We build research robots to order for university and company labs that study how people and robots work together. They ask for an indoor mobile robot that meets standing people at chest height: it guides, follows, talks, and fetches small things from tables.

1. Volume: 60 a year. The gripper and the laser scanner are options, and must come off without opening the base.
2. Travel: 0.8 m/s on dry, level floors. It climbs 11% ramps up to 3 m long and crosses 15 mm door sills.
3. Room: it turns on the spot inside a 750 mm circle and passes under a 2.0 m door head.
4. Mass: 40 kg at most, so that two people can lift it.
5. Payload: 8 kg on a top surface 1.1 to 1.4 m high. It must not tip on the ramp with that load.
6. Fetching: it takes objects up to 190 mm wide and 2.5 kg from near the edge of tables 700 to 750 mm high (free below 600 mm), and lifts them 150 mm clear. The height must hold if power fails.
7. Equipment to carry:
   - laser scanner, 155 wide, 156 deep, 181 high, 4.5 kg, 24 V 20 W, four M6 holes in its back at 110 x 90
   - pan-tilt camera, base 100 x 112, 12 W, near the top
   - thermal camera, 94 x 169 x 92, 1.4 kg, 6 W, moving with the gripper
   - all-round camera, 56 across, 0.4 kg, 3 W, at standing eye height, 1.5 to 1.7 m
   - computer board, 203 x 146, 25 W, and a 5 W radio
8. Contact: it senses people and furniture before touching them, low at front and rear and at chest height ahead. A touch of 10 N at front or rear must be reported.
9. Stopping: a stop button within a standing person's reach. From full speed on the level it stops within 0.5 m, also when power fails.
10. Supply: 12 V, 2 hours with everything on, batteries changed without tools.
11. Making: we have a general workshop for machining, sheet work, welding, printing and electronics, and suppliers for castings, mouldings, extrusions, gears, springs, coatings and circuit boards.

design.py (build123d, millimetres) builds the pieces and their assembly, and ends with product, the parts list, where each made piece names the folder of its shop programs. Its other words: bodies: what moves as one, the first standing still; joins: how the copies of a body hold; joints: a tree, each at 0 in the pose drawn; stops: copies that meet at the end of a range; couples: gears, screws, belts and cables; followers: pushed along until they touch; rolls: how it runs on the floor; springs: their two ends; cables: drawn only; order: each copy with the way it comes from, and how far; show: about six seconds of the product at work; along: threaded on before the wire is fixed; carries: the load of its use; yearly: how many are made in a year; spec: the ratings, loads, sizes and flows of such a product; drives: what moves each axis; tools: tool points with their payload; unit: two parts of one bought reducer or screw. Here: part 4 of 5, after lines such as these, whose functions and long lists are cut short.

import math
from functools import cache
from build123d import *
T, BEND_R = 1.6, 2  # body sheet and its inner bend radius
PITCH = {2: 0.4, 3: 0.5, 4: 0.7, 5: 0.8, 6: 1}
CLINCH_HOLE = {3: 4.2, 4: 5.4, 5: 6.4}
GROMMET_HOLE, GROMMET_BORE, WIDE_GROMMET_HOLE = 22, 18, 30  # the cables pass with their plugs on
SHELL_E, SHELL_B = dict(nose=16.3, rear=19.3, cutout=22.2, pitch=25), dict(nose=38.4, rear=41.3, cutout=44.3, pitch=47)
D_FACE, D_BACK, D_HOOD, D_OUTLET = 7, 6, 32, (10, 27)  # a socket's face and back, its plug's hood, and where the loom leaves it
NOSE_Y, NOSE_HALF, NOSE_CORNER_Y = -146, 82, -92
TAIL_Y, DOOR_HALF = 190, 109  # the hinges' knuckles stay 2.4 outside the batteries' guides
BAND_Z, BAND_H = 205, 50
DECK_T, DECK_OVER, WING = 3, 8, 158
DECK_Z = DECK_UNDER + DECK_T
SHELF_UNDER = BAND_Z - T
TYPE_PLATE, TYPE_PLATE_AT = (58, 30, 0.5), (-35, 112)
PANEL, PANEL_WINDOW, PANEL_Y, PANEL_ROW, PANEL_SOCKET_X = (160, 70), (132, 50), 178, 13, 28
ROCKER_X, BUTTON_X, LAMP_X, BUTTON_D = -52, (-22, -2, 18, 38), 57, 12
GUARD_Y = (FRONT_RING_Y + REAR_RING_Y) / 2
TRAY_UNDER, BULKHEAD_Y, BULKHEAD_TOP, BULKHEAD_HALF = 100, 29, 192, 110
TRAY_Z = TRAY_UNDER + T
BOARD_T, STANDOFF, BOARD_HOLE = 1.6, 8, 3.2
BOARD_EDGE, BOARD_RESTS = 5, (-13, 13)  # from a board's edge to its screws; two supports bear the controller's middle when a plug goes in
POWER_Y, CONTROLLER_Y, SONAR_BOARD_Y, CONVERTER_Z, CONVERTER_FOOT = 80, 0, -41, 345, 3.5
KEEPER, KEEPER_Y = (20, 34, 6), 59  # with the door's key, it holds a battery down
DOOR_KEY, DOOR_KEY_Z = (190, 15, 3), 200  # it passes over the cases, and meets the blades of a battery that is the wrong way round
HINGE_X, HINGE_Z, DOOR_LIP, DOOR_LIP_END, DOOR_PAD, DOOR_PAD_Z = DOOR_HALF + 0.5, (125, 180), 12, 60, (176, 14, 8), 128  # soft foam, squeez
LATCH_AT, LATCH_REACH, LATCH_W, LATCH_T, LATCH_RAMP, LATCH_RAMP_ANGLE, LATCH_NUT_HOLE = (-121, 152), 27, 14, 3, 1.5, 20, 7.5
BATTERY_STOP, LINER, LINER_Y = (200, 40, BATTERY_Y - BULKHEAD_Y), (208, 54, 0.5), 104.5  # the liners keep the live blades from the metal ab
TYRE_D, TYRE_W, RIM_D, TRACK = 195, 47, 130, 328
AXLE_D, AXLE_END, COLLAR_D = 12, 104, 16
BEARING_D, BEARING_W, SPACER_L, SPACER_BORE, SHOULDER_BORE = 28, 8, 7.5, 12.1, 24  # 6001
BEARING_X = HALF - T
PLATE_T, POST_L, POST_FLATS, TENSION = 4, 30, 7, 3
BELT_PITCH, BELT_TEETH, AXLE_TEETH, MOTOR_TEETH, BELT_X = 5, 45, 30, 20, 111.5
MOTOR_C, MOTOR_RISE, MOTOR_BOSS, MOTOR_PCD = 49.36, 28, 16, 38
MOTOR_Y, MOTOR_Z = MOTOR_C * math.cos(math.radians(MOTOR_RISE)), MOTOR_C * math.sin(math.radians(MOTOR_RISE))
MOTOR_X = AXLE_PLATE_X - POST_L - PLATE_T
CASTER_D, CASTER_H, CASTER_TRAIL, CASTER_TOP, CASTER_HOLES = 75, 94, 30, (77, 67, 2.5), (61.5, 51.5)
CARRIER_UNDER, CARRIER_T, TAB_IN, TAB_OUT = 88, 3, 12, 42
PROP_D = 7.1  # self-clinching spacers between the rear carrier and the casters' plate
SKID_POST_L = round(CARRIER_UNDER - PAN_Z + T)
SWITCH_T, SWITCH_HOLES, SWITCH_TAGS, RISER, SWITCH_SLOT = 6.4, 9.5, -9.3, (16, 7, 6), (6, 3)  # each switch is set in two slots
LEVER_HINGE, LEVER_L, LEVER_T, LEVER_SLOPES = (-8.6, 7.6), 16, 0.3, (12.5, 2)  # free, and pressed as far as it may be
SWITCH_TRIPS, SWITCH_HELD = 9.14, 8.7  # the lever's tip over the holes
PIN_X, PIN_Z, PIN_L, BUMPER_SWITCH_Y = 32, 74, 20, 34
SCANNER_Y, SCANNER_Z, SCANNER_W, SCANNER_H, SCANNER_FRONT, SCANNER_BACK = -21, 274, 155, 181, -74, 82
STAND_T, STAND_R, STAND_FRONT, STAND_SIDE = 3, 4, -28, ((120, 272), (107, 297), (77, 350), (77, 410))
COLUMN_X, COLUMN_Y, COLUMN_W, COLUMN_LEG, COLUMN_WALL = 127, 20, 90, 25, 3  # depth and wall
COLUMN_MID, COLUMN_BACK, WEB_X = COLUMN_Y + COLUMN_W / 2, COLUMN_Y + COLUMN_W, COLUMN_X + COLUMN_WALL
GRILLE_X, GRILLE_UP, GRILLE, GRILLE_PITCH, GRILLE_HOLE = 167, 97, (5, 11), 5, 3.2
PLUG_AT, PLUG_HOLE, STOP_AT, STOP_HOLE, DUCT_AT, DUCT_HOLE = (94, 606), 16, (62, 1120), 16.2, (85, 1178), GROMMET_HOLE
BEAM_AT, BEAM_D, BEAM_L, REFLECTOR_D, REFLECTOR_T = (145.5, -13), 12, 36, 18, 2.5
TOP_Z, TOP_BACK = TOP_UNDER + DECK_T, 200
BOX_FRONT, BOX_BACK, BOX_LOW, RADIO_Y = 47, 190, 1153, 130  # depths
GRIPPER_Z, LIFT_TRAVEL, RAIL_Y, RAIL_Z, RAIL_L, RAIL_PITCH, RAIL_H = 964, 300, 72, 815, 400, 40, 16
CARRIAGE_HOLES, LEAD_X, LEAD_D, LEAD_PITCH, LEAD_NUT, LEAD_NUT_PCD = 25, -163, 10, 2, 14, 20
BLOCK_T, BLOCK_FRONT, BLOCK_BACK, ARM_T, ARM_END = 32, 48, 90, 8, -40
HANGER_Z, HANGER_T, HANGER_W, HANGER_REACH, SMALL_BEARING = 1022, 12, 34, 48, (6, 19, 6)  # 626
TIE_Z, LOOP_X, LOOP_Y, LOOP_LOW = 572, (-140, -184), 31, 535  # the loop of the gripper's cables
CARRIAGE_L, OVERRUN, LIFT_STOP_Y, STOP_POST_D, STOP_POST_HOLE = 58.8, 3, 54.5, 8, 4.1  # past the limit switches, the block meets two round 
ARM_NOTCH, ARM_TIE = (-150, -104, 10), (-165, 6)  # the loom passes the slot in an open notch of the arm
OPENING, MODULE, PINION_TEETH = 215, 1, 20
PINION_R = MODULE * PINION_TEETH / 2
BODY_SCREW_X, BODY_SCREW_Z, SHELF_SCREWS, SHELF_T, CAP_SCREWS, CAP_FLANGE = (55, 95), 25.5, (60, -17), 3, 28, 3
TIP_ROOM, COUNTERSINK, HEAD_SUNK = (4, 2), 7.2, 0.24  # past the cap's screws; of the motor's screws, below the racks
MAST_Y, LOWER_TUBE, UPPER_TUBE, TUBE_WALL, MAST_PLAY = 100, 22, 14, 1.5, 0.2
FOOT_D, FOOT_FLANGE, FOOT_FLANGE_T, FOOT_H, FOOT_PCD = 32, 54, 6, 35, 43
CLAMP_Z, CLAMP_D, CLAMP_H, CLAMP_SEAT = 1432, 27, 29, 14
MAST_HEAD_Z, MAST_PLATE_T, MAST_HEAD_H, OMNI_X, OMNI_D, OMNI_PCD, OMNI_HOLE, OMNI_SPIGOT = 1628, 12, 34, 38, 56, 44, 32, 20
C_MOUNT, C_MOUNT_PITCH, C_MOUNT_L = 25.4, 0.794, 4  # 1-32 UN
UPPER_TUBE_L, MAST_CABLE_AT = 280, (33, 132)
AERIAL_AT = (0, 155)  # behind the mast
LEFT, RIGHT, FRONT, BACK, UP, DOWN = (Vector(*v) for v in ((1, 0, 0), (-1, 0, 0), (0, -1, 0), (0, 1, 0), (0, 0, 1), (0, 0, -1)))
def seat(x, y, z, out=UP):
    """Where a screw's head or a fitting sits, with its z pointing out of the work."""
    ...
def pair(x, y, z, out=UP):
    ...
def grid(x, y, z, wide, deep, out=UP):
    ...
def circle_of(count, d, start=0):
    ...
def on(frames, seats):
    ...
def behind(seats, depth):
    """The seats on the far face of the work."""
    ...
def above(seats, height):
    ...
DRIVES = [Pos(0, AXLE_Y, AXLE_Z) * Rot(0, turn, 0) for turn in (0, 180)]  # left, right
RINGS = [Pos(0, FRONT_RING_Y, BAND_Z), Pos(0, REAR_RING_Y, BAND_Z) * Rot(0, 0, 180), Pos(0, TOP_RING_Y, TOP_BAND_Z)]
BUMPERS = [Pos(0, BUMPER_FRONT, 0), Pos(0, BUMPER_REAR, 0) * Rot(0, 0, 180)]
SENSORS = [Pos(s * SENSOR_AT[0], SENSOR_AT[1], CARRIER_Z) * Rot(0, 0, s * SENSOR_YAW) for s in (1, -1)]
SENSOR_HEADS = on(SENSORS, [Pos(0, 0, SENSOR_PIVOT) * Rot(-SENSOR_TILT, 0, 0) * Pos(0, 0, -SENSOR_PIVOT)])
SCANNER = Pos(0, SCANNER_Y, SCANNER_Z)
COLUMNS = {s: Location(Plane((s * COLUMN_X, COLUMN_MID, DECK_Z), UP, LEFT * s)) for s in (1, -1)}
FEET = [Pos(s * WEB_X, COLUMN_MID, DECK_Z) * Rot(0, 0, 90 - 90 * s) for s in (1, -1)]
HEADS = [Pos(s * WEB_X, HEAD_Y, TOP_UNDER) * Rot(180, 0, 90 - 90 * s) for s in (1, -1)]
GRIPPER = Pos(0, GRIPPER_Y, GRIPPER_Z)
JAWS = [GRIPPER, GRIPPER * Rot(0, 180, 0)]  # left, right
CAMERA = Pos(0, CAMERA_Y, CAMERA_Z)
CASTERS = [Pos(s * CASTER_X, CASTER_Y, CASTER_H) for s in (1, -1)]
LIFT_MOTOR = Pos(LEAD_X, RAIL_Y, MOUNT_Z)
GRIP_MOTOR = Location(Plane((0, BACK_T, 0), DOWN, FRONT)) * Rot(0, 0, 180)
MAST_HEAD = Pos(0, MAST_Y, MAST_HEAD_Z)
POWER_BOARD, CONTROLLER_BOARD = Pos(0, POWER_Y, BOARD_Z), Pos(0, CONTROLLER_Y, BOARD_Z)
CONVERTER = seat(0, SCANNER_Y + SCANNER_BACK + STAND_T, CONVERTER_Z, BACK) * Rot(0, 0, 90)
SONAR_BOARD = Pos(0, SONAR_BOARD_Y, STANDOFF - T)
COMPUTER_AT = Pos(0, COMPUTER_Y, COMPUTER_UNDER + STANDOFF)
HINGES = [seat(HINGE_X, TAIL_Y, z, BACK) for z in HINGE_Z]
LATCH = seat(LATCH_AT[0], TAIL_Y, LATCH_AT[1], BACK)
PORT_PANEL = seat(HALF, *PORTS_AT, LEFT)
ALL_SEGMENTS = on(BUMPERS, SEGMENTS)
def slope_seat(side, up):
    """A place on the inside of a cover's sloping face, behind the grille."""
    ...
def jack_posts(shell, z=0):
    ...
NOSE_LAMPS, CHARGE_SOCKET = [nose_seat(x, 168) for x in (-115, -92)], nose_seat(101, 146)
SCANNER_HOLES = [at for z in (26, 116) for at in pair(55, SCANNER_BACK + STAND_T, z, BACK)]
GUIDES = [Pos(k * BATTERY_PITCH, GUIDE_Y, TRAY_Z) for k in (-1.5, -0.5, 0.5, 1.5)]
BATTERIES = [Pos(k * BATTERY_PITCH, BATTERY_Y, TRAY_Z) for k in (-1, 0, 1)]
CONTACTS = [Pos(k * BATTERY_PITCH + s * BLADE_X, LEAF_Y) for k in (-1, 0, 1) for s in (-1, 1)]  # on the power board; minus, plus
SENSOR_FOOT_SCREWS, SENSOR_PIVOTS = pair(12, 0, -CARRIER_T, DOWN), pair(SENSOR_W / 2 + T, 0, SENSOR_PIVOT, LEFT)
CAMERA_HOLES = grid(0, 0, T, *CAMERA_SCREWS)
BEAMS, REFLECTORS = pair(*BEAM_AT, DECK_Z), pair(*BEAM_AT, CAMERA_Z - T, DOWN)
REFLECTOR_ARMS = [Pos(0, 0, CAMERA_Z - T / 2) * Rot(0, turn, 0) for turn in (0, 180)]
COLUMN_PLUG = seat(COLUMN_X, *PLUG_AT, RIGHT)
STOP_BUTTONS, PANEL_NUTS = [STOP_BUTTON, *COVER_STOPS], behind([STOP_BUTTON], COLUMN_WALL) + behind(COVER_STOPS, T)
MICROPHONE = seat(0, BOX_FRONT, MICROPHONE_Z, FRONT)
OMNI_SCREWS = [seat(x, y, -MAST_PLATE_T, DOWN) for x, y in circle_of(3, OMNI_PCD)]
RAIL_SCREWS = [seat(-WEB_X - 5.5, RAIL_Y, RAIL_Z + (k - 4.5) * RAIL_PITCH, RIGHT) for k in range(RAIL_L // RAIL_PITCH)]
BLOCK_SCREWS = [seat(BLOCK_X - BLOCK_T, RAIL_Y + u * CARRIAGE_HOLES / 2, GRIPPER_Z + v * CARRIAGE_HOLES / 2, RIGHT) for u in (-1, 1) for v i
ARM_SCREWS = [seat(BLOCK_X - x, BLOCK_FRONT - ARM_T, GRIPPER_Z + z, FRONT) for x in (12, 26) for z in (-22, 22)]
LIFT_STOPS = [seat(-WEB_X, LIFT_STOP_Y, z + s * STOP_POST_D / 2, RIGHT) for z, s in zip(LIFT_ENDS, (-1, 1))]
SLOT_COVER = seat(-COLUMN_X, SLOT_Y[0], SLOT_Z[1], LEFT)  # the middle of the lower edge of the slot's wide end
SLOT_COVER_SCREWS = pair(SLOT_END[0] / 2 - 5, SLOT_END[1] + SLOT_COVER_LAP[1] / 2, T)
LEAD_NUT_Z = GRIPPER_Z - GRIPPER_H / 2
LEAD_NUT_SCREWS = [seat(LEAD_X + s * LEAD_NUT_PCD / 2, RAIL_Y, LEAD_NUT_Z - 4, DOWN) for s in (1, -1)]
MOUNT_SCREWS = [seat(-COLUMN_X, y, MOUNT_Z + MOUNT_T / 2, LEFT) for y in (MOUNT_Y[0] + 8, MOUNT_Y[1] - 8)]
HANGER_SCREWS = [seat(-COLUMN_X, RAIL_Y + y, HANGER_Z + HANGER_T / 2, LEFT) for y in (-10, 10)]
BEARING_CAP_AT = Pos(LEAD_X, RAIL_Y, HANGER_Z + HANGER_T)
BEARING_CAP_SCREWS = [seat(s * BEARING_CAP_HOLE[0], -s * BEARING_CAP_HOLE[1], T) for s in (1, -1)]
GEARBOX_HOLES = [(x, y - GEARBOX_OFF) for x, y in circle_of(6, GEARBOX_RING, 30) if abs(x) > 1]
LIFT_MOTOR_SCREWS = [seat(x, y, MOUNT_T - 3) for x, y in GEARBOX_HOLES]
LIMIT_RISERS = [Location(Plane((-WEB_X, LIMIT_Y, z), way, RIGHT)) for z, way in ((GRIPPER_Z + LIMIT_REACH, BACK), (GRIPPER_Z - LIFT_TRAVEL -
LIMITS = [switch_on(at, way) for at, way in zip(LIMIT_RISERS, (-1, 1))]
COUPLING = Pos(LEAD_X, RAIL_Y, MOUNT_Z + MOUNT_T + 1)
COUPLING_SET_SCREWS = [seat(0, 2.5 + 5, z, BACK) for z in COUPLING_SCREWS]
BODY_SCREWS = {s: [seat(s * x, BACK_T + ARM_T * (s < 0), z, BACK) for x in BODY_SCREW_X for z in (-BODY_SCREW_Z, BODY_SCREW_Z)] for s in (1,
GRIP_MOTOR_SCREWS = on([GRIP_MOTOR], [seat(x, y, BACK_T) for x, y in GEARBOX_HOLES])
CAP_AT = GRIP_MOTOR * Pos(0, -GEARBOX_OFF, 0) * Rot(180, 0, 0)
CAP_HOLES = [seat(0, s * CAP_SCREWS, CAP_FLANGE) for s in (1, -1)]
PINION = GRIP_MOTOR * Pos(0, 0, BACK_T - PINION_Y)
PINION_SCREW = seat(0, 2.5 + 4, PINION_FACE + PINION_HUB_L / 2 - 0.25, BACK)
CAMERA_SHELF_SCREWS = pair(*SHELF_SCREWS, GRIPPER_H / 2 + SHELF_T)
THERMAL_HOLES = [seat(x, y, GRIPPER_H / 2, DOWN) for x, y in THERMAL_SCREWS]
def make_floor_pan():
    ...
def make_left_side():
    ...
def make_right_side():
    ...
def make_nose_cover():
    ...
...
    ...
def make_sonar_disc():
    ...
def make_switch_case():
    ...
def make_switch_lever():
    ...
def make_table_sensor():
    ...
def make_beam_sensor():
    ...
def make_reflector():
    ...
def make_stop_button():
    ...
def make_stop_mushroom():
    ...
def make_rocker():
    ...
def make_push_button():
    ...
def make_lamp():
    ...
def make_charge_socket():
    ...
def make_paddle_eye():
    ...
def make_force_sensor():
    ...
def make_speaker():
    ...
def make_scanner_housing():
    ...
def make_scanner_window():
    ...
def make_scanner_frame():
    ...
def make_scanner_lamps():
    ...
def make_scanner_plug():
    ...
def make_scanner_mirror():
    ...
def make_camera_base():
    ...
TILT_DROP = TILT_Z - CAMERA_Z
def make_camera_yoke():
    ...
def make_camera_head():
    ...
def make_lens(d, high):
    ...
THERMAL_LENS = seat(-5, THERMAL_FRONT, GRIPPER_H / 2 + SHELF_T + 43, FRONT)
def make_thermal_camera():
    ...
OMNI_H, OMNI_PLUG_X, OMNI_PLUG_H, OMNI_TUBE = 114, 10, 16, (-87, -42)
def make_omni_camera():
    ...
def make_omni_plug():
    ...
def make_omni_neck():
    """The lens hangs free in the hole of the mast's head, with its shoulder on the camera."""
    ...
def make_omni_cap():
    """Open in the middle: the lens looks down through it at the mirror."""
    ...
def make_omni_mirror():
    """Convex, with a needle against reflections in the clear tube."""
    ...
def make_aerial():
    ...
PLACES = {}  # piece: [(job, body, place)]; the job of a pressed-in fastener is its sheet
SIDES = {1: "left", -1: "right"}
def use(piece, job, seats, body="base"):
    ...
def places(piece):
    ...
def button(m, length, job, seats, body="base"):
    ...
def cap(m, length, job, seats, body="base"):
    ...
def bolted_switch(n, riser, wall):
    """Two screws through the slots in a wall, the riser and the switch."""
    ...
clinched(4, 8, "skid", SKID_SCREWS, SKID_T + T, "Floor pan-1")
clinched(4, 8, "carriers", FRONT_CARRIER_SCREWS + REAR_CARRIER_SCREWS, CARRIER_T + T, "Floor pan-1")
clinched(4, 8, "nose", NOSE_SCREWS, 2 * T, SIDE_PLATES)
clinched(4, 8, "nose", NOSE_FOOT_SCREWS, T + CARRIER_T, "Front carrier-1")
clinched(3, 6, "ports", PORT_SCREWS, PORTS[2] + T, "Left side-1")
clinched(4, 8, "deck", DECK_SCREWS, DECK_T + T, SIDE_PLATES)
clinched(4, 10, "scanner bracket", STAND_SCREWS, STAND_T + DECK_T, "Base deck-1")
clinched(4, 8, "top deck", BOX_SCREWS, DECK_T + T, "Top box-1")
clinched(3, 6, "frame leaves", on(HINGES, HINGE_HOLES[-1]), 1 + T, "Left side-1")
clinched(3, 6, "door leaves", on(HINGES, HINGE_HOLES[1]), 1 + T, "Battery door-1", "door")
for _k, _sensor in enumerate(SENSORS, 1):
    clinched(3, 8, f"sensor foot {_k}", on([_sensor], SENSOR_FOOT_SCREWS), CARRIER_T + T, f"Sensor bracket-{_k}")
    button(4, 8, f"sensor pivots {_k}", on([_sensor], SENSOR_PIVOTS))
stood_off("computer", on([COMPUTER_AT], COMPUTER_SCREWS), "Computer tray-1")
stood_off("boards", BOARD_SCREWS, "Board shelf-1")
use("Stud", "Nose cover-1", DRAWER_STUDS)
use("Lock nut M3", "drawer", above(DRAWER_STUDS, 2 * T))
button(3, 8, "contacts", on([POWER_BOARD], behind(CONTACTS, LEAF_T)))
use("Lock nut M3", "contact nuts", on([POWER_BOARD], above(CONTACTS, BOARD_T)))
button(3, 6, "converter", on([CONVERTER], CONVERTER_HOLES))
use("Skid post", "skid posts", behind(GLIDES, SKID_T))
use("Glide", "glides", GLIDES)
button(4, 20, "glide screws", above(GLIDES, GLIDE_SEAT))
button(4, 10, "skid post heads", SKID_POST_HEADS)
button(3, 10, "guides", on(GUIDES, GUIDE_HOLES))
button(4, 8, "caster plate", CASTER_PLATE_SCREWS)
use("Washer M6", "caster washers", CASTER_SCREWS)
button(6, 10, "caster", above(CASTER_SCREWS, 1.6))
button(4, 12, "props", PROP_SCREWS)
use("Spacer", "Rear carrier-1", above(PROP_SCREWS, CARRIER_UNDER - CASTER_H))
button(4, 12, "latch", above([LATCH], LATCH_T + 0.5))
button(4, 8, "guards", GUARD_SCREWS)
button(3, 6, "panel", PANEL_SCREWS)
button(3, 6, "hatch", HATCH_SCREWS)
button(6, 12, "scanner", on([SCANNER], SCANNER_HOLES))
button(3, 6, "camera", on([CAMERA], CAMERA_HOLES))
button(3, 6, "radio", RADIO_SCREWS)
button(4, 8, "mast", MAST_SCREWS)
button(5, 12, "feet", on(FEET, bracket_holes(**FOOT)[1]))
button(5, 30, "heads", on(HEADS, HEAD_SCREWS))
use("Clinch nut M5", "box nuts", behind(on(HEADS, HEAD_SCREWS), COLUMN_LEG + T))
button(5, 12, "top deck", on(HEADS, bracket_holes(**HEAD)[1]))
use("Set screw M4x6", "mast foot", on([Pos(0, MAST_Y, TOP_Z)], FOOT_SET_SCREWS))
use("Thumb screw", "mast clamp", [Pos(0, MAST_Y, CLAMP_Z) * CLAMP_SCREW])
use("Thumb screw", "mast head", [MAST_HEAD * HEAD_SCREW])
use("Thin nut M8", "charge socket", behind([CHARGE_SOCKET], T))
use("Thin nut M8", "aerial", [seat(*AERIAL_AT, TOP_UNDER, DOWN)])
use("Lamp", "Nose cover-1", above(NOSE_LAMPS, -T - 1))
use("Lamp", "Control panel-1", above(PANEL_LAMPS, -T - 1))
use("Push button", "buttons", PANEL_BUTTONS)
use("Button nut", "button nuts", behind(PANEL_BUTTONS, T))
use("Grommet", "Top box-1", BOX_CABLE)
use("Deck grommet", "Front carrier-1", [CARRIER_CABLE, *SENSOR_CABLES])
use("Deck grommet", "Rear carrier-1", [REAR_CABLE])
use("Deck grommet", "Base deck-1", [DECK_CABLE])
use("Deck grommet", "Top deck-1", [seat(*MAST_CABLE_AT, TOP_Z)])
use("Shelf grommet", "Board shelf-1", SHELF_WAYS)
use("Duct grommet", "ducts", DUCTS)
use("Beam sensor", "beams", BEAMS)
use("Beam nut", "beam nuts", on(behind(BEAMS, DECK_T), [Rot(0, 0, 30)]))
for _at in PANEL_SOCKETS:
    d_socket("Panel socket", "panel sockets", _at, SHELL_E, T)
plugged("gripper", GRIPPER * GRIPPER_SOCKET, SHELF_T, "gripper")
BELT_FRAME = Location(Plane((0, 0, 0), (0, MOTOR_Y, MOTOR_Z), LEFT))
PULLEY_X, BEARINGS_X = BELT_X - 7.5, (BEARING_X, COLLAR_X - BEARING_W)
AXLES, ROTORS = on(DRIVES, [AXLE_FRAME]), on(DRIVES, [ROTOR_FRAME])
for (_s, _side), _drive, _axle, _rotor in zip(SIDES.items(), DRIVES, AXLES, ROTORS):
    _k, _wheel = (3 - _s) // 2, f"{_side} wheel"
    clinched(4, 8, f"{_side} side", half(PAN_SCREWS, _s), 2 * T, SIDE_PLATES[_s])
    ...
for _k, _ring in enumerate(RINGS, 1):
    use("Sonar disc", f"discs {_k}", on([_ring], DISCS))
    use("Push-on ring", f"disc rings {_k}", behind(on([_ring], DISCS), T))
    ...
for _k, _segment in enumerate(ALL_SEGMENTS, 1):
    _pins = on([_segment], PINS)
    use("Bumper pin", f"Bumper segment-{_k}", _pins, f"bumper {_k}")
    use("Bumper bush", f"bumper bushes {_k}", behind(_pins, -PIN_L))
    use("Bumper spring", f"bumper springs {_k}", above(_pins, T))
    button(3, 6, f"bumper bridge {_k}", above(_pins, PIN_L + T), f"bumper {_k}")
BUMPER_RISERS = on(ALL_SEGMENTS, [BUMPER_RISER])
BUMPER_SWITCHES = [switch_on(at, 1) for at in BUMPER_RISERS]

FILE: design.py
RISERS, SWITCHES = BUMPER_RISERS + LIMIT_RISERS, BUMPER_SWITCHES + LIMITS
for _k, _riser in enumerate(RISERS, 1):
    bolted_switch(_k, _riser, CARRIER_T if _k <= len(BUMPER_RISERS) else COLUMN_WALL)
HELD_SLOPE = math.degrees(math.asin((SWITCH_HELD - LEVER_HINGE[1] - LEVER_T / 2) / LEVER_L))
SLOPES = [HELD_SLOPE] * len(BUMPER_SWITCHES) + [LEVER_SLOPES[0]] * len(LIMITS)
LEVER_PLACES = [at * Pos(*LEVER_HINGE, SWITCH_T / 2) * Rot(0, 0, slope) for at, slope in zip(SWITCHES, SLOPES)]

use("Stop post", "lift stops", LIFT_STOPS)
button(3, 6, "slot cover", on([SLOT_COVER], SLOT_COVER_SCREWS))
button(4, 10, "lift stop screws", behind(LIFT_STOPS, COLUMN_WALL))
use("Spring washer M3", "rail locks", RAIL_SCREWS)
cap(3, 10, "rail", above(RAIL_SCREWS, 1))
cap(3, 10, "lift motor", on([LIFT_MOTOR], LIFT_MOTOR_SCREWS))
button(3, 6, "bearing cap", on([BEARING_CAP_AT], BEARING_CAP_SCREWS))
use("Board rest", "board rests", [seat(0, CONTROLLER_Y + y, BAND_Z) for y in BOARD_RESTS])
use("Tie mount", "fixed tie", [seat(LOOP_X[0], COLUMN_Y + COLUMN_WALL, TIE_Z, BACK) * Rot(0, 0, 90)])
use("Tie mount", "moving tie", [seat(ARM_TIE[0], BLOCK_FRONT - ARM_T, GRIPPER_Z + ARM_TIE[1], FRONT) * Rot(0, 0, 45)], "gripper")
button(4, 10, "lift ends", MOUNT_SCREWS + HANGER_SCREWS)
use("Set screw M4x5", "coupling", on([COUPLING], COUPLING_SET_SCREWS), "lift screw")
cap(3, 35, "lift block", BLOCK_SCREWS, "gripper")
cap(3, 10, "lead nut", LEAD_NUT_SCREWS, "gripper")
button(4, 16, "lift arm", ARM_SCREWS, "gripper")
button(4, 12, "gripper back", on([GRIPPER], BODY_SCREWS[1]), "gripper")
button(4, 20, "gripper", on([GRIPPER], BODY_SCREWS[-1]), "gripper")
use("Countersunk screw M3x6", "grip motor", above(on([GRIPPER], GRIP_MOTOR_SCREWS), -HEAD_SUNK), "gripper")
button(3, 6, "motor cap", on([GRIPPER * CAP_AT], CAP_HOLES), "gripper")
use("Set screw M3x4", "pinion", [GRIPPER * PINION * PINION_SCREW], "pinion")
button(3, 8, "camera shelf", on([GRIPPER], CAMERA_SHELF_SCREWS), "gripper")
button(6, 10, "thermal camera", on([GRIPPER], THERMAL_HOLES), "gripper")

GUARDS = [Pos(0, GUARD_Y, 0) * Rot(0, 0, turn) for turn in (0, 180)]
OMNI = MAST_HEAD * Pos(OMNI_X, 0, MAST_PLATE_T)
button(3, 16, "omni camera", on([OMNI], OMNI_SCREWS))
SCANNER_PLUGS = on([SCANNER], pair(32, 61, SCANNER_H - 3))
LEAD_BEARING = Pos(LEAD_X, RAIL_Y, LEAD_TOP)
RAIL, CARRIAGE = (Location(Plane((-WEB_X, RAIL_Y, z), UP, RIGHT)) for z in (RAIL_Z, GRIPPER_Z))
PANEL_SWITCH = Pos(ROCKER_X, PANEL_Y - PANEL_ROW, DECK_Z + T)

if __name__ == "__main__":
    assembly = Compound(children=[
        Location() * make_floor_pan(),  # Floor pan-1
        Location() * make_left_side(),  # Left side-1
        Location() * make_right_side(),  # Right side-1
        Location() * make_nose_cover(),  # Nose cover-1
        seat(TYPE_PLATE_AT[0], NOSE_Y, TYPE_PLATE_AT[1], FRONT) * make_type_plate(),  # Type plate-1
        Location() * make_skid_plate(),  # Skid plate-1
        Location() * make_battery_tray(),  # Battery tray-1
        *[at * make_battery_guide() for at in GUIDES],  # Battery guide
        seat(0, BULKHEAD_Y, TRAY_Z + 27, BACK) * make_battery_stop(),  # Battery stop-1
        seat(0, LINER_Y, SHELF_UNDER, DOWN) * make_bay_liner(),  # Bay liner-1
        RINGS[1] * make_mouth_liner(),  # Mouth liner-1
        *[seat(at.position.X, KEEPER_Y, SHELF_UNDER, DOWN) * make_battery_keeper() for at in BATTERIES],  # Battery keeper
        Location() * make_battery_door(),  # Battery door-1
        seat(0, TAIL_Y - T, DOOR_PAD_Z, FRONT) * make_door_pad(),  # Door pad-1
        Pos(0, TAIL_Y - T, DOOR_KEY_Z) * Rot(180, 0, 0) * make_door_key(),  # Door key-1
        LATCH * make_door_latch(),  # Door latch-1
        LATCH * Pos(0, 0, LATCH_T) * make_ring(4.3, 9, 0.5),  # Wave washer-1
        behind([LATCH], T)[0] * make_latch_nut(),  # Latch nut-1
        *[at * make_frame_leaf() for at in HINGES],  # Frame leaf
        *[at * make_door_leaf() for at in HINGES],  # Door leaf
        Location() * make_caster_plate(),  # Caster plate-1
        *[at * make_caster_top() for at in CASTERS],  # Caster top
        *[at * make_caster_fork() for at in CASTERS],  # Caster fork
        *[at * CASTER_AXLE * make_caster_wheel() for at in CASTERS],  # Caster wheel
        Location() * make_computer_tray(),  # Computer tray-1
        Location() * make_board_shelf(),  # Board shelf-1
        Location() * make_base_deck(),  # Base deck-1
        Location() * make_fuse_hatch(),  # Fuse hatch-1
        Location() * make_control_panel(),  # Control panel-1
        *[at * make_wheel_guard() for at in GUARDS],  # Wheel guard

        *[at * make_axle_plate() for at in DRIVES],  # Axle plate
        *[at * make_motor_plate() for at in DRIVES],  # Motor plate
        *[at * seat(0, 0, 0, LEFT) * make_bearing_housing() for at in DRIVES],  # Bearing housing
        *[at * Pos(0, 0, BEARING_X + BEARING_W) * make_bearing_spacer() for at in AXLES],  # Bearing spacer
        *[at * Pos(0, 0, x) * make_outer_ring(AXLE_D, BEARING_D, BEARING_W) for at in AXLES for x in BEARINGS_X],  # Wheel bearing outer ring
        *[at * Pos(0, 0, x) * make_inner_ring(AXLE_D, BEARING_D, BEARING_W) for at in AXLES for x in BEARINGS_X],  # Wheel bearing inner ring
        *[at * make_axle() for at in AXLES],  # Axle
        *[at * Pos(0, 0, BEARING_X - 1) * make_circlip() for at in AXLES],  # Circlip
        *[at * make_wheel_hub() for at in AXLES],  # Wheel hub
        *[at * Pos(0, 0, TRACK / 2) * Rot(turn, 0, 0) * make_rim_half() for at in AXLES for turn in (0, 180)],  # Rim half
        *[at * Pos(0, 0, TRACK / 2) * make_tyre() for at in AXLES],  # Tyre
        *[at * Pos(0, 0, PULLEY_X) * make_axle_pulley() for at in AXLES],  # Axle pulley
        *[at * Pos(0, 0, PULLEY_X) * make_motor_pulley() for at in ROTORS],  # Motor pulley
        *[at * BELT_FRAME * Pos(0, 0, BELT_X) * make_belt() for at in DRIVES],  # Belt
        *[at * seat(MOTOR_X, MOTOR_Y, MOTOR_Z, LEFT) * make_wheel_motor() for at in DRIVES],  # Wheel motor
        *[at * Pos(0, 0, MOTOR_X) * make_wheel_motor_shaft() for at in ROTORS],  # Wheel motor shaft

        BUMPERS[0] * make_front_carrier(),  # Front carrier-1
        BUMPERS[1] * make_rear_carrier(),  # Rear carrier-1
        *[at * make_bumper_segment() for at in ALL_SEGMENTS],  # Bumper segment
        *[at * make_bumper_pad() for at in ALL_SEGMENTS],  # Bumper pad
        *[at * make_bumper_bridge() for at in ALL_SEGMENTS],  # Bumper bridge
        *[at * make_bumper_spring() for at in places("Bumper spring")],  # Bumper spring
        *[at * make_bumper_bush() for at in places("Bumper bush")],  # Bumper bush
        *[at * make_switch_riser() for at in RISERS],  # Switch riser
        *[at * make_switch_case() for at in SWITCHES],  # Switch case
        *[at * make_switch_lever() for at in LEVER_PLACES],  # Switch lever
        *[at * make_sensor_bracket() for at in SENSORS],  # Sensor bracket
        *[at * make_table_sensor() for at in SENSOR_HEADS],  # Table sensor

        *[at * make_sonar_band() for at in RINGS],  # Sonar band
        *[at * make_sonar_floor() for at in RINGS],  # Sonar floor
        *[at * SONAR_BOARD * make_sonar_board() for at in RINGS],  # Sonar board
        *[at * make_sonar_disc() for at in places("Sonar disc")],  # Sonar disc
        *[at * make_ring(38.2, 43, 0.5) for at in places("Push-on ring")],  # Push-on ring
        *[at * make_post(BAND_H) for at in places("Sonar post")],  # Sonar post

        *[at * make_battery() for at in BATTERIES],  # Battery
        *[at * make_pull_tab() for at in BATTERIES],  # Pull tab
        *[POWER_BOARD * at * make_battery_contact() for at in CONTACTS],  # Battery contact
        POWER_BOARD * make_power_board(),  # Power board-1
        CONTROLLER_BOARD * make_controller_board(),  # Controller board-1
        COMPUTER_AT * make_computer(),  # Computer-1
        CONVERTER * make_converter(),  # Converter-1
        PANEL_SWITCH * make_rocker(),  # Main switch-1
        *[at * make_push_button() for at in places("Push button")],  # Push button
        *[at * make_lamp() for at in places("Lamp")],  # Lamp
        CHARGE_SOCKET * make_charge_socket(),  # Charge socket-1
        PORT_PANEL * make_port_panel(),  # Port panel-1
        *[at * make_d_socket(SHELL_E) for at in places("Panel socket")],  # Panel socket
        *[at * make_d_socket(SHELL_B) for at in places("Loom socket")],  # Loom socket
        *[at * make_loom_plug() for at in places("Loom plug")],  # Loom plug

        Location() * make_scanner_bracket(),  # Scanner bracket-1
        SCANNER * make_scanner_housing(),  # Scanner housing-1
        SCANNER * make_scanner_window(),  # Scanner window-1
        SCANNER * make_scanner_mirror(),  # Scanner mirror-1
        SCANNER * make_scanner_frame(),  # Scanner frame-1
        SCANNER * make_scanner_lamps(),  # Scanner lamps-1
        *[at * make_scanner_plug() for at in SCANNER_PLUGS],  # Scanner plug

        COLUMNS[1] * make_left_column(),  # Left column-1
        COLUMNS[-1] * make_right_column(),  # Right column-1
        *[at * make_foot_bracket() for at in FEET],  # Foot bracket
        *[at * make_head_bracket() for at in HEADS],  # Head bracket
        Location() * make_left_cover(),  # Left cover-1
        Location() * make_right_cover(),  # Right cover-1
        *[slope_seat(side, GRILLE_UP) * make_speaker() for side in SIDES],  # Speaker
        *[at * make_beam_sensor() for at in places("Beam sensor")],  # Beam sensor
        *[at * make_reflector_arm() for at in REFLECTOR_ARMS],  # Reflector arm
        *[at * make_reflector() for at in REFLECTORS],  # Reflector
        COLUMN_PLUG * make_hole_plug(),  # Hole plug-1
        *[at * make_stop_button() for at in STOP_BUTTONS],  # Stop button
        *[at * make_stop_mushroom() for at in STOP_BUTTONS],  # Stop mushroom
        *[at * make_nut(16, 19, 2.5) for at in PANEL_NUTS],  # Panel nut

        RAIL * make_rail(),  # Lift rail-1
        CARRIAGE * make_carriage(),  # Lift carriage-1
        Location() * make_lift_block(),  # Lift block-1
        Location() * make_lift_arm(),  # Lift arm-1
        Location() * make_lift_motor_mount(),  # Lift motor mount-1
        Location() * make_lift_hanger(),  # Lift hanger-1
        COUPLING * make_lift_coupling(),  # Lift coupling-1
        LIFT_MOTOR * make_gearmotor(),  # Lift motor-1
        LIFT_MOTOR * make_gearmotor_shaft(),  # Lift motor shaft-1
        Pos(LEAD_X, RAIL_Y, 0) * make_lead_screw(),  # Lead screw-1
        Pos(LEAD_X, RAIL_Y, LEAD_NUT_Z) * make_lead_nut(),  # Lead nut-1
        LEAD_BEARING * make_outer_ring(*SMALL_BEARING),  # Lift bearing outer ring-1
        LEAD_BEARING * make_inner_ring(*SMALL_BEARING),  # Lift bearing inner ring-1
        LEAD_BEARING * Pos(0, 0, SMALL_BEARING[2]) * make_nut(6, 10, 5.2, 1.8),  # Lock nut M6-1
        BEARING_CAP_AT * make_lift_bearing_cap(),  # Lift bearing cap-1
        SLOT_COVER * make_slot_cover(),  # Slot cover-1

        GRIPPER * make_gripper_body(),  # Gripper body-1
        GRIPPER * make_gripper_back(),  # Gripper back-1
        GRIPPER * make_wear_strip(),  # Wear strip-1
        GRIPPER * GRIP_MOTOR * make_gearmotor(),  # Grip motor-1
        GRIPPER * GRIP_MOTOR * make_gearmotor_shaft(),  # Grip motor shaft-1
        GRIPPER * CAP_AT * make_motor_cap(),  # Motor cap-1
        GRIPPER * PINION * make_pinion(),  # Pinion-1
        *[at * make_rack() for at in JAWS],  # Rack
        *[at * make_paddle_arm() for at in JAWS],  # Paddle arm
        *[at * make_paddle() for at in JAWS],  # Paddle
        *[at * make_paddle_pad() for at in JAWS],  # Paddle pad
        *[at * make_paddle_eye() for at in places("Paddle eye")],  # Paddle eye
        *[at * make_force_sensor() for at in places("Force sensor")],  # Force sensor
        GRIPPER * make_camera_shelf(),  # Camera shelf-1
        GRIPPER * make_thermal_camera(),  # Thermal camera-1
        GRIPPER * THERMAL_LENS * make_ring(40, 54, 8),  # Thermal lens ring-1
        GRIPPER * THERMAL_LENS * make_lens(40, 7),  # Thermal lens-1

        Location() * make_top_box(),  # Top box-1
        Pos(0, RADIO_Y, BOX_LOW + T) * make_radio(),  # Radio-1
        MICROPHONE * make_microphone(),  # Microphone-1
        Location() * make_top_deck(),  # Top deck-1
        Pos(0, 0, TOP_Z) * make_load_rim(),  # Load rim-1
        CAMERA * make_camera_base(),  # Camera base-1
        CAMERA * make_camera_yoke(),  # Camera yoke-1
        CAMERA * make_camera_head(),  # Camera head-1
        CAMERA * seat(0, -25, TILT_DROP, FRONT) * make_lens(34, 6),  # Camera lens-1
        Pos(*AERIAL_AT, TOP_Z) * make_aerial(),  # Aerial-1
        Pos(0, MAST_Y, TOP_Z) * make_mast_foot(),  # Mast foot-1
        Pos(0, MAST_Y, TOP_Z + FOOT_FLANGE_T) * make_lower_mast_tube(),  # Lower mast tube-1
        Pos(0, MAST_Y, CLAMP_Z) * make_mast_clamp(),  # Mast clamp-1
        Pos(0, MAST_Y, CLAMP_Z + CLAMP_H + 12) * make_marker_ring(),  # Marker ring-1
        MAST_HEAD * Pos(0, 0, MAST_HEAD_H - UPPER_TUBE_L) * make_upper_mast_tube(),  # Upper mast tube-1
        MAST_HEAD * make_mast_head(),  # Mast head-1
        MAST_HEAD * Pos(0, 0, MAST_HEAD_H) * make_tube_plug(),  # Tube plug-1
        OMNI * make_omni_camera(),  # Omni camera-1
        OMNI * make_omni_neck(),  # Omni neck-1
        OMNI * Pos(OMNI_PLUG_X, 0, OMNI_H) * make_omni_plug(),  # Omni plug-1
        OMNI * make_omni_cap(),  # Omni cap-1
        OMNI * Pos(0, 0, OMNI_TUBE[0]) * make_ring(48, 52, OMNI_TUBE[1] - OMNI_TUBE[0]),  # Omni tube-1
        OMNI * make_omni_mirror(),  # Omni mirror-1

        *[at * make_nut(BEAM_D, 17, 4) for at in places("Beam nut")],  # Beam nut
        *[at * make_ring(3, CLINCH_HOLE[3], PIN_L) for at in places("Bumper pin")],  # Bumper pin
        *[at * make_nut(BUTTON_D, 14, 2) for at in places("Button nut")],  # Button nut
        *[at * make_button_screw(3, 6) for at in places("Button screw M3x6")],  # Button screw M3x6
        *[at * make_button_screw(3, 8) for at in places("Button screw M3x8")],  # Button screw M3x8
        *[at * make_button_screw(3, 10) for at in places("Button screw M3x10")],  # Button screw M3x10
        *[at * make_button_screw(3, 16) for at in places("Button screw M3x16")],  # Button screw M3x16
        *[at * make_button_screw(4, 8) for at in places("Button screw M4x8")],  # Button screw M4x8
        *[at * make_button_screw(4, 10) for at in places("Button screw M4x10")],  # Button screw M4x10
        *[at * make_button_screw(4, 12) for at in places("Button screw M4x12")],  # Button screw M4x12
        *[at * make_button_screw(4, 16) for at in places("Button screw M4x16")],  # Button screw M4x16
        *[at * make_button_screw(4, 20) for at in places("Button screw M4x20")],  # Button screw M4x20
        *[at * make_button_screw(5, 12) for at in places("Button screw M5x12")],  # Button screw M5x12
        *[at * make_button_screw(5, 30) for at in places("Button screw M5x30")],  # Button screw M5x30
        *[at * make_button_screw(6, 10) for at in places("Button screw M6x10")],  # Button screw M6x10
        *[at * make_button_screw(6, 12) for at in places("Button screw M6x12")],  # Button screw M6x12
        *[at * make_cap_screw(2, 20) for at in places("Cap screw M2x20")],  # Cap screw M2x20
        *[at * make_cap_screw(3, 10) for at in places("Cap screw M3x10")],  # Cap screw M3x10
        *[at * make_cap_screw(3, 12) for at in places("Cap screw M3x12")],  # Cap screw M3x12
        *[at * make_cap_screw(3, 25) for at in places("Cap screw M3x25")],  # Cap screw M3x25

        *[at * make_cap_screw(3, 35) for at in places("Cap screw M3x35")],  # Cap screw M3x35
        *[at * make_clinch_nut(3) for at in places("Clinch nut M3")],  # Clinch nut M3
        *[at * make_clinch_nut(4) for at in places("Clinch nut M4")],  # Clinch nut M4
        *[at * make_clinch_nut(5) for at in places("Clinch nut M5")],  # Clinch nut M5
        *[at * make_countersunk_screw(3, 6) for at in places("Countersunk screw M3x6")],  # Countersunk screw M3x6
        *[at * make_grommet(GROMMET_HOLE, GROMMET_BORE, DECK_T) for at in places("Deck grommet")],  # Deck grommet
        *[at * make_post(POST_L) for at in places("Drive post")],  # Drive post
        *[at * make_grommet(DUCT_HOLE, GROMMET_BORE, T + COLUMN_WALL) for at in places("Duct grommet")],  # Duct grommet
        *[at * make_glide() for at in places("Glide")],  # Glide
        *[at * make_grommet(GROMMET_HOLE, GROMMET_BORE, T) for at in places("Grommet")],  # Grommet
        *[at * make_ring(5.3, 15, 1) for at in places("Hub washer")],  # Hub washer
        *[at * make_insert() for at in places("Insert")],  # Insert
        *[at * make_key() for at in places("Key")],  # Key
        *[at * make_nut(3, 5.5, 2.4, 1.6) for at in places("Lock nut M3")],  # Lock nut M3
        *[at * make_nut(2, 4, 1.6) for at in places("Nut M2")],  # Nut M2
        *[at * make_nut(3, 5.5, 2.4) for at in places("Nut M3")],  # Nut M3
        *[at * make_set_screw(3, 4) for at in places("Set screw M3x4")],  # Set screw M3x4
        *[at * make_set_screw(4, 5) for at in places("Set screw M4x5")],  # Set screw M4x5
        *[at * make_set_screw(4, 6) for at in places("Set screw M4x6")],  # Set screw M4x6
        *[at * make_set_screw(4, 8) for at in places("Set screw M4x8")],  # Set screw M4x8
        *[at * make_grommet(WIDE_GROMMET_HOLE, 24, T) for at in places("Shelf grommet")],  # Shelf grommet
        *[at * make_post(SKID_POST_L) for at in places("Skid post")],  # Skid post
        *[at * make_ring(4.2, PROP_D, CASTER_H - CARRIER_UNDER) for at in places("Spacer")],  # Spacer
        *[at * make_ring(3.1, 5.6, 1) for at in places("Spring washer M3")],  # Spring washer M3
        *[at * make_ring(5.1, 8.8, 1.6) for at in places("Spring washer M5")],  # Spring washer M5
        *[at * make_ring(3, CLINCH_HOLE[3], STANDOFF) for at in places("Standoff")],  # Standoff
        *[at * make_ring(4, STOP_POST_D, POST_L) for at in places("Stop post")],  # Stop post
        *[at * make_stud() for at in places("Stud")],  # Stud
        *[at * make_nut(8, 13, 4) for at in places("Thin nut M8")],  # Thin nut M8
        *[at * make_thumb_screw() for at in places("Thumb screw")],  # Thumb screw
        *[at * make_board_rest() for at in places("Board rest")],  # Board rest
        *[at * make_tie_mount() for at in places("Tie mount")],  # Tie mount
        *[at * make_ring(2.2, 5, 0.3) for at in places("Washer M2")],  # Washer M2
        *[at * make_ring(6.4, 12, 1.6) for at in places("Washer M6")],  # Washer M6
    ])


# ---------------------------------------------------------------- pieces

SHEET, BAR, BLACK, PALE, GREY = "aluminium 5052-H32", "aluminium 6061-T6", "#1c1d21 paint", "#d9dde6 paint", "#4a505c paint"
MADE = {
    (SHEET, BLACK): ["Floor pan", "Left side", "Right side", "Nose cover", "Battery door", "Base deck", "Control panel", "Scanner bracket", "Sonar band", "Sonar floor",
                     "Bumper segment", "Front carrier", "Rear carrier", "Sensor bracket", "Door latch", "Fuse hatch", "Top box", "Top deck"],
    (SHEET, PALE): ["Left cover", "Right cover"],
    (SHEET, GREY): ["Gripper back", "Camera shelf", "Reflector arm"],
    (SHEET, "aluminium"): ["Type plate", "Skid plate", "Battery tray", "Computer tray", "Board shelf", "Wear strip", "Lift bearing cap", "Bumper bridge", "Slot cover"],
    (BAR, "aluminium"): ["Caster plate", "Axle plate", "Motor plate", "Bearing housing", "Bearing spacer", "Wheel hub", "Foot bracket", "Head bracket",
                         "Lift block", "Lift motor mount", "Lift hanger", "Lower mast tube", "Upper mast tube"],
    (BAR, "#4a505c anodised aluminium"): ["Lift arm", "Gripper body", "Paddle arm", "Paddle"],
    (BAR, "#1c1d21 anodised aluminium"): ["Mast foot", "Mast clamp", "Mast head"],
    ("aluminium 6063-T6", "aluminium"): ["Left column", "Right column"],
    ("steel C45", "steel"): ["Axle", "Pinion"],
    ("brass C360", "brass"): ["Rack", "Lift coupling"],
    ("spring steel", "steel"): ["Bumper spring"],
    ("phosphor bronze", "tin"): ["Battery contact"],
    ("acetal (POM)", "black plastic"): ["Battery guide", "Bumper bush", "Switch riser"],
    ("ABS", "black plastic"): ["Battery keeper", "Door key"],
    ("PA12", "#1c1d21 plastic"): ["Wheel guard", "Motor cap", "Rim half"],
    ("rubber", "#26221f rubber"): ["Bumper pad", "Battery stop", "Load rim"],
    ("PET", "white plastic"): ["Bay liner", "Mouth liner"],
    ("foam", "black foam"): ["Door pad", "Paddle pad"],
    ("FR4", "green"): ["Power board", "Controller board", "Sonar board"],
}
STANDARDS = {"Button screw": "ISO7380", "Cap screw": "ISO4762", "Countersunk screw": "ISO10642", "Set screw": "ISO4026", "Clinch nut": "CLINCH", "Lock nut": "ISO10511", "Nut": "ISO4032"}


def thread(male, d, start, end, pitch=None):
    return {"male": male, "d": d, "pitch": pitch or PITCH[d], "from": list(start), "to": list(end)}


def taps(seats, m, depth, below=0):
    return [thread(False, m, (at * Pos(0, 0, -below)).position, (at * Pos(0, 0, -below - depth)).position) for at in seats]


def bought(name, material, finish, grams, threads=(), **more):
    return {"bought": name, "material": material, "finish": finish, "grams": grams, **({"threads": list(threads)} if threads else {}), **more}


def post(length, grams):
    return bought(f"hexagon standoff M4 x {length}, female-female, 7 across flats, aluminium", "aluminium", "aluminium", grams, taps([Pos(0, 0, length), Rot(180, 0, 0)], 4, 10))


def d_bought(name, shell, grams):
    studs = [thread(True, 3, at.position, at.position - UP * 6.5) for at in jack_posts(shell)]
    return bought(name, "steel", "nickel", grams, studs + taps(jack_posts(shell, D_FACE), 3, D_FACE - 1))


def grommet(hole, panel, grams):
    return bought(f"narrow-lipped rubber grommet, {hole} mm hole, {panel} mm panel", "rubber", "black rubber", grams, flexible=True)


WHEEL_MOTOR = "gear motor 12 V 40 W, 51 mm spur head 25.5:1, 120 rpm, 1.7 N m, 500-line encoder"
LIFT_GEARMOTOR, GRIP_GEARMOTOR = "gear motor 37 mm, 12 V, 300 rpm, 0.12 N m, encoder", "gear motor 37 mm with short spur head, 12 V, 35 rpm, 0.7 N m, encoder"
GEARBOX_TAPS = taps([seat(x, y, 0) for x, y in GEARBOX_HOLES], 3, 4)
CASTER_UNIT, HINGE_UNIT = "swivel castor, top plate 77 x 67, 94 high, 75 x 25 rubber, 60 kg", "butt hinge 40 x 25 x 1, steel, 2 screws a leaf, 4 kg a pair"
SWITCH_UNIT, STOP_UNIT = "lever microswitch 20 x 10 x 6.4, 5 A, solder tags", "emergency stop switch M16, 30 mm mushroom, twist release, 2 NC, 3 A"
RAIL_UNIT, LEAD_UNIT = "profile rail and carriage miniature 15, long, 400 long, 6.37 kN", "lead screw Tr10 x 2 with finished ends and bronze flange nut"
SCANNER_UNIT = "laser range scanner, 180 degrees, 24 V 20 W, with its mirror motor"
CAMERA_UNIT, THERMAL_UNIT = "pan-tilt-zoom camera 12 V 12 W, with its two stepper motors", "thermal camera 12 V 6 W"
OMNI_UNIT, MIRROR_UNIT = "colour camera 12 V 3 W in a 56 mm housing, C-mount", "omnidirectional mirror with centre needle, in a clear tube"

BOUGHT = {
    **{f"{kind} {size}": {"bought": f"{norm} {size}"} for kind, norm in STANDARDS.items() for size in [name[len(kind) + 1:] for name in [*PLACES, "Lock nut M6"] if name.startswith(kind)]},
    "Standoff": {"bought": f"STANDOFF M3x{STANDOFF}"}, "Bumper pin": {"bought": f"STANDOFF M3x{PIN_L}"}, "Stud": {"bought": "STUD M3x8"}, "Insert": {"bought": "INSERT M4x6"}, "Wave washer": {"bought": "DIN137 M4"},
    "Thin nut M8": {"bought": "ISO4035 M8x1"}, "Marker ring": {"bought": "ORING 13x2"},
    "Wheel bearing outer ring": {"bought": "BEARING 6001"}, "Wheel bearing inner ring": {"bought": "BEARING 6001"},
    "Lift bearing outer ring": {"bought": "BEARING 626"}, "Lift bearing inner ring": {"bought": "BEARING 626"},
    "Main switch": {"bought": "SWITCH rocker"}, "Lamp": {"bought": "LED 5", "finish": "dark green plastic"}, "Charge socket": {"bought": "JACK 5.5x2.1"},
    "Spacer": bought("self-clinching unthreaded spacer for M4, 6 long, outside 7.1, zinc steel", "steel", "zinc steel", 1.2),
    "Latch nut": bought("self-clinching lock nut M4 with nylon insert, zinc steel", "steel", "zinc steel", 1.6, [thread(False, 4, (0, 0, -1.5), (0, 0, 4.4))]),
    "Glide": bought("screw-on furniture glide 40 x 20, for M4, polyamide", "PA6", "black plastic", 23),
    "Washer M2": {"bought": "ISO7089 M2"}, "Washer M6": {"bought": "ISO7089 M6"},
    "Stop post": bought("aluminium round spacer M4 x 30, threaded, outside 8", "aluminium", "aluminium", 3.2, [thread(False, 4, (0, 0, 0), (0, 0, POST_L))]),
    "Hole plug": bought("hole plug 16 mm, domed head 20, panel 0.8 to 3.2", "PA66", "black plastic", 0.9),
    "Spring washer M3": bought("spring lock washer M3, DIN 7980, square section, 3.1 x 5.6 x 1", "spring steel", "blackened steel", 0.1),
    "Spring washer M5": bought("spring lock washer M5, DIN 7980, square section, 5.1 x 8.8 x 1.6", "spring steel", "blackened steel", 0.5),
    "Board rest": bought("self-adhesive board support 13 x 6.4, polyamide", "PA6", "white plastic", 0.7),
    "Tie mount": bought("self-adhesive cable tie mount 19 x 19, with its tie", "PA6", "black plastic", 1.2),
    "Hub washer": bought("large or penny washer ISO7093 M5, 15 x 1, zinc steel", "steel", "zinc steel", 1.2),
    "Thumb screw": bought("knurled thumb screw M4 x 10, 16 mm head", "steel", "blackened steel", 7, [thread(True, 4, (0, 0, 0), (0, 0, -10))]),
    "Panel nut": bought("thin panel nut M16x1, hexagon 19, 2.5 thick, brass", "brass", "nickel", 2.4, [thread(False, 16, (0, 0, 2.5), (0, 0, 0), 1)]),
    "Drive post": post(POST_L, 2.8), "Skid post": post(SKID_POST_L, 4.5), "Sonar post": post(BAND_H, 5),
    "Grommet": grommet(GROMMET_HOLE, 1.5, 1.6), "Deck grommet": grommet(GROMMET_HOLE, 3, 2.2), "Shelf grommet": grommet(WIDE_GROMMET_HOLE, 1.5, 3.5), "Duct grommet": grommet(DUCT_HOLE, 4.5, 2.8),
    "Push-on ring": bought("push-on retaining ring for a 38 mm transducer", "spring steel", "blackened steel", 1.2),
    "Circlip": bought("shaft circlip DIN 471 12 x 1, groove 11.5 x 1.1", "spring steel", "blackened spring steel", 0.5, flexible=True),
    "Key": bought("parallel key DIN6885 A 4 x 4 x 12, steel C45", "steel C45", "steel", 1.4),
    "Frame leaf": bought(HINGE_UNIT, "steel", "blackened steel", 6), "Door leaf": bought(HINGE_UNIT, "steel", "blackened steel", 4),
    "Caster top": bought(CASTER_UNIT, "steel", "zinc steel", 153), "Caster fork": bought(CASTER_UNIT, "steel", "zinc steel", 194), "Caster wheel": bought(CASTER_UNIT, "rubber", "dark grey rubber", 92),
    "Tyre": bought("foam-filled rubber tyre 195 x 47 for a 130 mm rim", "rubber", "#a9adb3 rubber", 430),
    "Axle pulley": bought("timing pulley AT5, 30 teeth, 10 mm belt, bore 12, keyway", "aluminium", "aluminium", 80, taps([seat(17, 0, 19, LEFT)], 4, 9.2)),
    "Motor pulley": bought("timing pulley AT5, 20 teeth, 10 mm belt, bore 8", "aluminium", "aluminium", 34, taps([seat(11.5, 0, 18, LEFT)], 4, 7.5)),
    "Belt": bought("timing belt AT5, 10 wide, endless, 225 long, 45 teeth", "TPU", "black rubber", 6, flexible=True),
    "Wheel motor": bought(WHEEL_MOTOR, "steel", "steel", 640, taps([seat(x, y, 0) for x, y in circle_of(4, MOTOR_PCD, 45)], 4, 8)),
    "Wheel motor shaft": bought(WHEEL_MOTOR, "steel", "steel", 15),
    "Lift motor": bought(LIFT_GEARMOTOR, "steel", "steel", 165, GEARBOX_TAPS), "Lift motor shaft": bought(LIFT_GEARMOTOR, "steel", "steel", 7),
    "Grip motor": bought(GRIP_GEARMOTOR, "steel", "steel", 165, GEARBOX_TAPS), "Grip motor shaft": bought(GRIP_GEARMOTOR, "steel", "steel", 7),
    "Lift rail": bought(RAIL_UNIT, "bearing steel", "steel", 424),
    "Lift carriage": bought(RAIL_UNIT, "bearing steel", "steel", 92, taps(grid(0, 0, RAIL_H, CARRIAGE_HOLES, CARRIAGE_HOLES), 3, 4)),
    "Lead screw": bought(LEAD_UNIT, "steel", "steel", 215, [thread(True, 6, (0, 0, LEAD_TOP + SMALL_BEARING[2]), (0, 0, LEAD_END))]),
    "Lead nut": bought(LEAD_UNIT, "bronze", "bronze", 24),
    "Battery": bought("sealed lead-acid battery 12 V 7.2 Ah, 151 x 65 x 94", "ABS", "black plastic", 2500),
    "Pull tab": bought("self-adhesive battery pull tab 30 wide, with finger hole, polyester 0.3", "PET", "white plastic", 1, flexible=True),
    "Panel socket": d_bought("D-subminiature socket, 9 ways, with M3 jack posts", SHELL_E, 8),
    "Loom socket": d_bought("D-subminiature socket, high density, 44 ways, 3 A a pin, with M3 jack posts", SHELL_B, 16),
    "Loom plug": bought("D-subminiature plug, high density, 44 ways, 3 A a pin, in a side-entry hood", "ABS", "grey plastic", 24),
    "Port panel": bought("computer port panel with monitor, two USB and network sockets, on an angled lead", "steel", "black paint", 35),
    "Microphone": bought("electret microphone for a 9.8 panel hole, with two pins", "aluminium", "black paint", 0.7),
    "Computer": bought("single-board computer 203 x 146 with fan, drive, frame grabber and audio amplifier, 12 V 25 W", "FR4", "green", 620),
    "Converter": bought("DC converter 12 V to 24 V, 50 W", "aluminium", "aluminium", 110),
    "Radio": bought("wireless network bridge 12 V 5 W", "ABS", "grey plastic", 150, taps(pair(40, 0, 0, DOWN), 3, 6)),
    "Aerial": bought("2.4 GHz stub aerial, 85 long, with M8 stud", "TPE", "black rubber", 14, [thread(True, 8, (0, 0, 0), (0, 0, -12), 1)]),
    "Sonar disc": bought("electrostatic sonar transducer 50 kHz, 38 mm", "stainless steel", "gold", 8),
    "Switch case": bought(SWITCH_UNIT, "PBT", "black plastic", 1.6), "Switch lever": bought(SWITCH_UNIT, "stainless steel 301", "stainless steel", 0.15),
    "Table sensor": bought("diffuse infrared sensor 12 V 0.5 W, NPN output, 1 m range", "ABS", "#17171a plastic", 45, taps(SENSOR_PIVOTS, 4, 10 - T, T)),
    "Beam sensor": bought("retro-reflective infrared sensor M12, 12 V 0.3 W, NPN output, 2 m range", "PBT", "black plastic", 14, [thread(True, BEAM_D, (0, 0, 0), (0, 0, 4 - BEAM_L), 1)]),
    "Beam nut": bought("thin panel nut M12x1, hexagon 17, 4 thick, brass", "brass", "nickel", 4.5, [thread(False, BEAM_D, (0, 0, 4), (0, 0, 0), 1)]),
    "Reflector": bought("self-adhesive prismatic reflector, 18 across", "acrylic", "grey plastic", 0.7),
    "Paddle eye": bought("miniature through-beam infrared sensor 4 mm, 5 V 0.1 W", "brass", "black plastic", 1),
    "Force sensor": bought("film force sensor 13 mm, 20 N", "PET", "black plastic", 0.1, flexible=True),
    "Stop button": bought(STOP_UNIT, "PA6", "black plastic", 12, [thread(True, 16, (0, 0, 0), (0, 0, -10), 1)]), "Stop mushroom": bought(STOP_UNIT, "PA6", "#b01c18 plastic", 8),
    "Push button": bought("momentary push button M12, 1 A", "PA6", "grey plastic", 3, [thread(True, BUTTON_D, (0, 0, 0), (0, 0, -10), 0.75)]),
    "Button nut": bought("thin panel nut M12x0.75, hexagon 14, 2 thick, brass", "brass", "nickel", 1, [thread(False, BUTTON_D, (0, 0, 2), (0, 0, 0), 0.75)]),
    "Speaker": bought("oval speaker 62 x 29, 8 ohm 3 W", "steel", "black paint", 28),
    "Scanner housing": bought(SCANNER_UNIT, "aluminium", "#4a9be0 paint", 4135, taps(SCANNER_HOLES, 6, 10, STAND_T)),
    "Scanner window": bought(SCANNER_UNIT, "PC", "#08080a plastic", 60), "Scanner mirror": bought(SCANNER_UNIT, "aluminium", "aluminium", 240),
    "Scanner frame": bought(SCANNER_UNIT, "PC", "#08080a plastic", 12), "Scanner lamps": bought(SCANNER_UNIT, "PC", "#8d929c plastic", 3), "Scanner plug": bought(SCANNER_UNIT, "aluminium", "#b4b8c0 paint", 25),
    "Camera base": bought(CAMERA_UNIT, "ABS", "#aeb2bb plastic", 170, taps(CAMERA_HOLES, 3, 6, T)), "Camera yoke": bought(CAMERA_UNIT, "ABS", "#aeb2bb plastic", 60),
    "Camera head": bought(CAMERA_UNIT, "ABS", "#d0d3da plastic", 135), "Camera lens": bought(CAMERA_UNIT, "glass", "#1d2350 plastic", 10),
    "Thermal camera": bought(THERMAL_UNIT, "aluminium", "#c3cad9 paint", 1350, taps(THERMAL_HOLES, 6, 8, SHELF_T)), "Thermal lens": bought(THERMAL_UNIT, "glass", "#9a5aa8 plastic", 30),
    "Thermal lens ring": bought(THERMAL_UNIT, "aluminium", "#6b7080 paint", 20),
    "Omni camera": bought(OMNI_UNIT, "aluminium", "aluminium", 255, [thread(False, C_MOUNT, (0, 0, 0), (0, 0, 8), C_MOUNT_PITCH), *taps(OMNI_SCREWS, 3, 6, MAST_PLATE_T)]),
    "Omni plug": bought(OMNI_UNIT, "PA6", "black plastic", 5),
    "Omni neck": bought("C-mount lens for an omnidirectional mirror", "aluminium", "black paint", 45,
                        [thread(True, C_MOUNT, (0, 0, C_MOUNT_L), (0, 0, 0), C_MOUNT_PITCH), thread(False, OMNI_SPIGOT, (0, 0, -26), (0, 0, -19), 0.75)]),
    "Omni cap": bought(MIRROR_UNIT, "aluminium", "chrome", 14, [thread(True, OMNI_SPIGOT, (0, 0, -26), (0, 0, -20), 0.75)]),
    "Omni tube": bought(MIRROR_UNIT, "acrylic", "clear", 17), "Omni mirror": bought(MIRROR_UNIT, "aluminium", "chrome", 50),
    "Tube plug": bought("ribbed end plug for 14 x 1.5 tube", "TPE", "black plastic", 0.8),
}


def copies(piece, *numbers):
    return [f"{piece}-{k}" for k in numbers]


def entries(*jobs):
    """The name and place of every copy that does these jobs."""
    return [(f"{piece}-{k}", at) for piece, found in PLACES.items() for k, (job, _, at) in enumerate(found, 1) if job in jobs]


def named(*jobs):
    return [name for name, _ in entries(*jobs)]


def point(at):
    return list(at.position)


# ---------------------------------------------------------------- bodies and joints

SEGMENT_NUMBERS = range(1, len(ALL_SEGMENTS) + 1)
LEVERS = [f"bumper lever {k}" for k in range(1, len(BUMPER_SWITCHES) + 1)] + ["top limit", "bottom limit"]
THERMAL_PARTS = ["Thermal camera-1", "Thermal lens ring-1", "Thermal lens-1"]
SCANNER_PARTS = ["Scanner housing-1", "Scanner window-1", "Scanner mirror-1", "Scanner frame-1", "Scanner lamps-1", *copies("Scanner plug", 1, 2)]
BODIES = {
    "base": [], "door": ["Battery door-1", "Door key-1", "Door pad-1", "Door leaf-1", "Door leaf-2"], "latch": ["Door latch-1"],
    "lift screw": ["Lift motor shaft-1", "Lift coupling-1", "Lead screw-1", "Lift bearing inner ring-1", "Lock nut M6-1"],
    "gripper": ["Lift carriage-1", "Lift block-1", "Lift arm-1", "Lead nut-1", "Gripper body-1", "Gripper back-1", "Wear strip-1", "Grip motor-1", "Motor cap-1",
                "Camera shelf-1", *THERMAL_PARTS],
    "pinion": ["Grip motor shaft-1", "Pinion-1"], "camera yoke": ["Camera yoke-1"], "camera head": ["Camera head-1", "Camera lens-1"], "scanner mirror": ["Scanner mirror-1"],
    **{f"bumper {k}": [f"Bumper segment-{k}", f"Bumper pad-{k}", f"Bumper bridge-{k}"] for k in SEGMENT_NUMBERS},
    **{lever: [f"Switch lever-{k}"] for k, lever in enumerate(LEVERS, 1)},
}
for _k, _side in enumerate(SIDES.values(), 1):
    BODIES[f"{_side} wheel"] = [f"{piece}-{_k}" for piece in ("Axle", "Bearing spacer", "Circlip", "Wheel hub", "Tyre", "Axle pulley")]
    BODIES[f"{_side} wheel"] += copies("Wheel bearing inner ring", 2 * _k - 1, 2 * _k) + copies("Rim half", 2 * _k - 1, 2 * _k)
    BODIES[f"{_side} caster fork"], BODIES[f"{_side} caster wheel"] = [f"Caster fork-{_k}"], [f"Caster wheel-{_k}"]
    BODIES[f"{_side} motor"] = [f"Wheel motor shaft-{_k}", f"Motor pulley-{_k}"]
    BODIES[f"{_side} paddle"] = [f"{piece}-{_k}" for piece in ("Rack", "Paddle arm", "Paddle", "Paddle pad")]
for _piece, _found in PLACES.items():
    for _k, (_, _body, _) in enumerate(_found, 1):
        BODIES[_body].append(f"{_piece}-{_k}")


def joint(name, kind, parent, body, at, axis, limits=None, **more):
    return {"name": name, "type": kind, "on": parent, "moves": body, "at": point(at), "axis": list(axis), **({"range": limits} if limits else {}), **more}


LIFT_RANGE, JAW_TRAVEL, DOOR_SWING, PINION_RATIO = [-LIFT_TRAVEL - OVERRUN, OVERRUN], OPENING / 2, 160, math.radians(PINION_R)
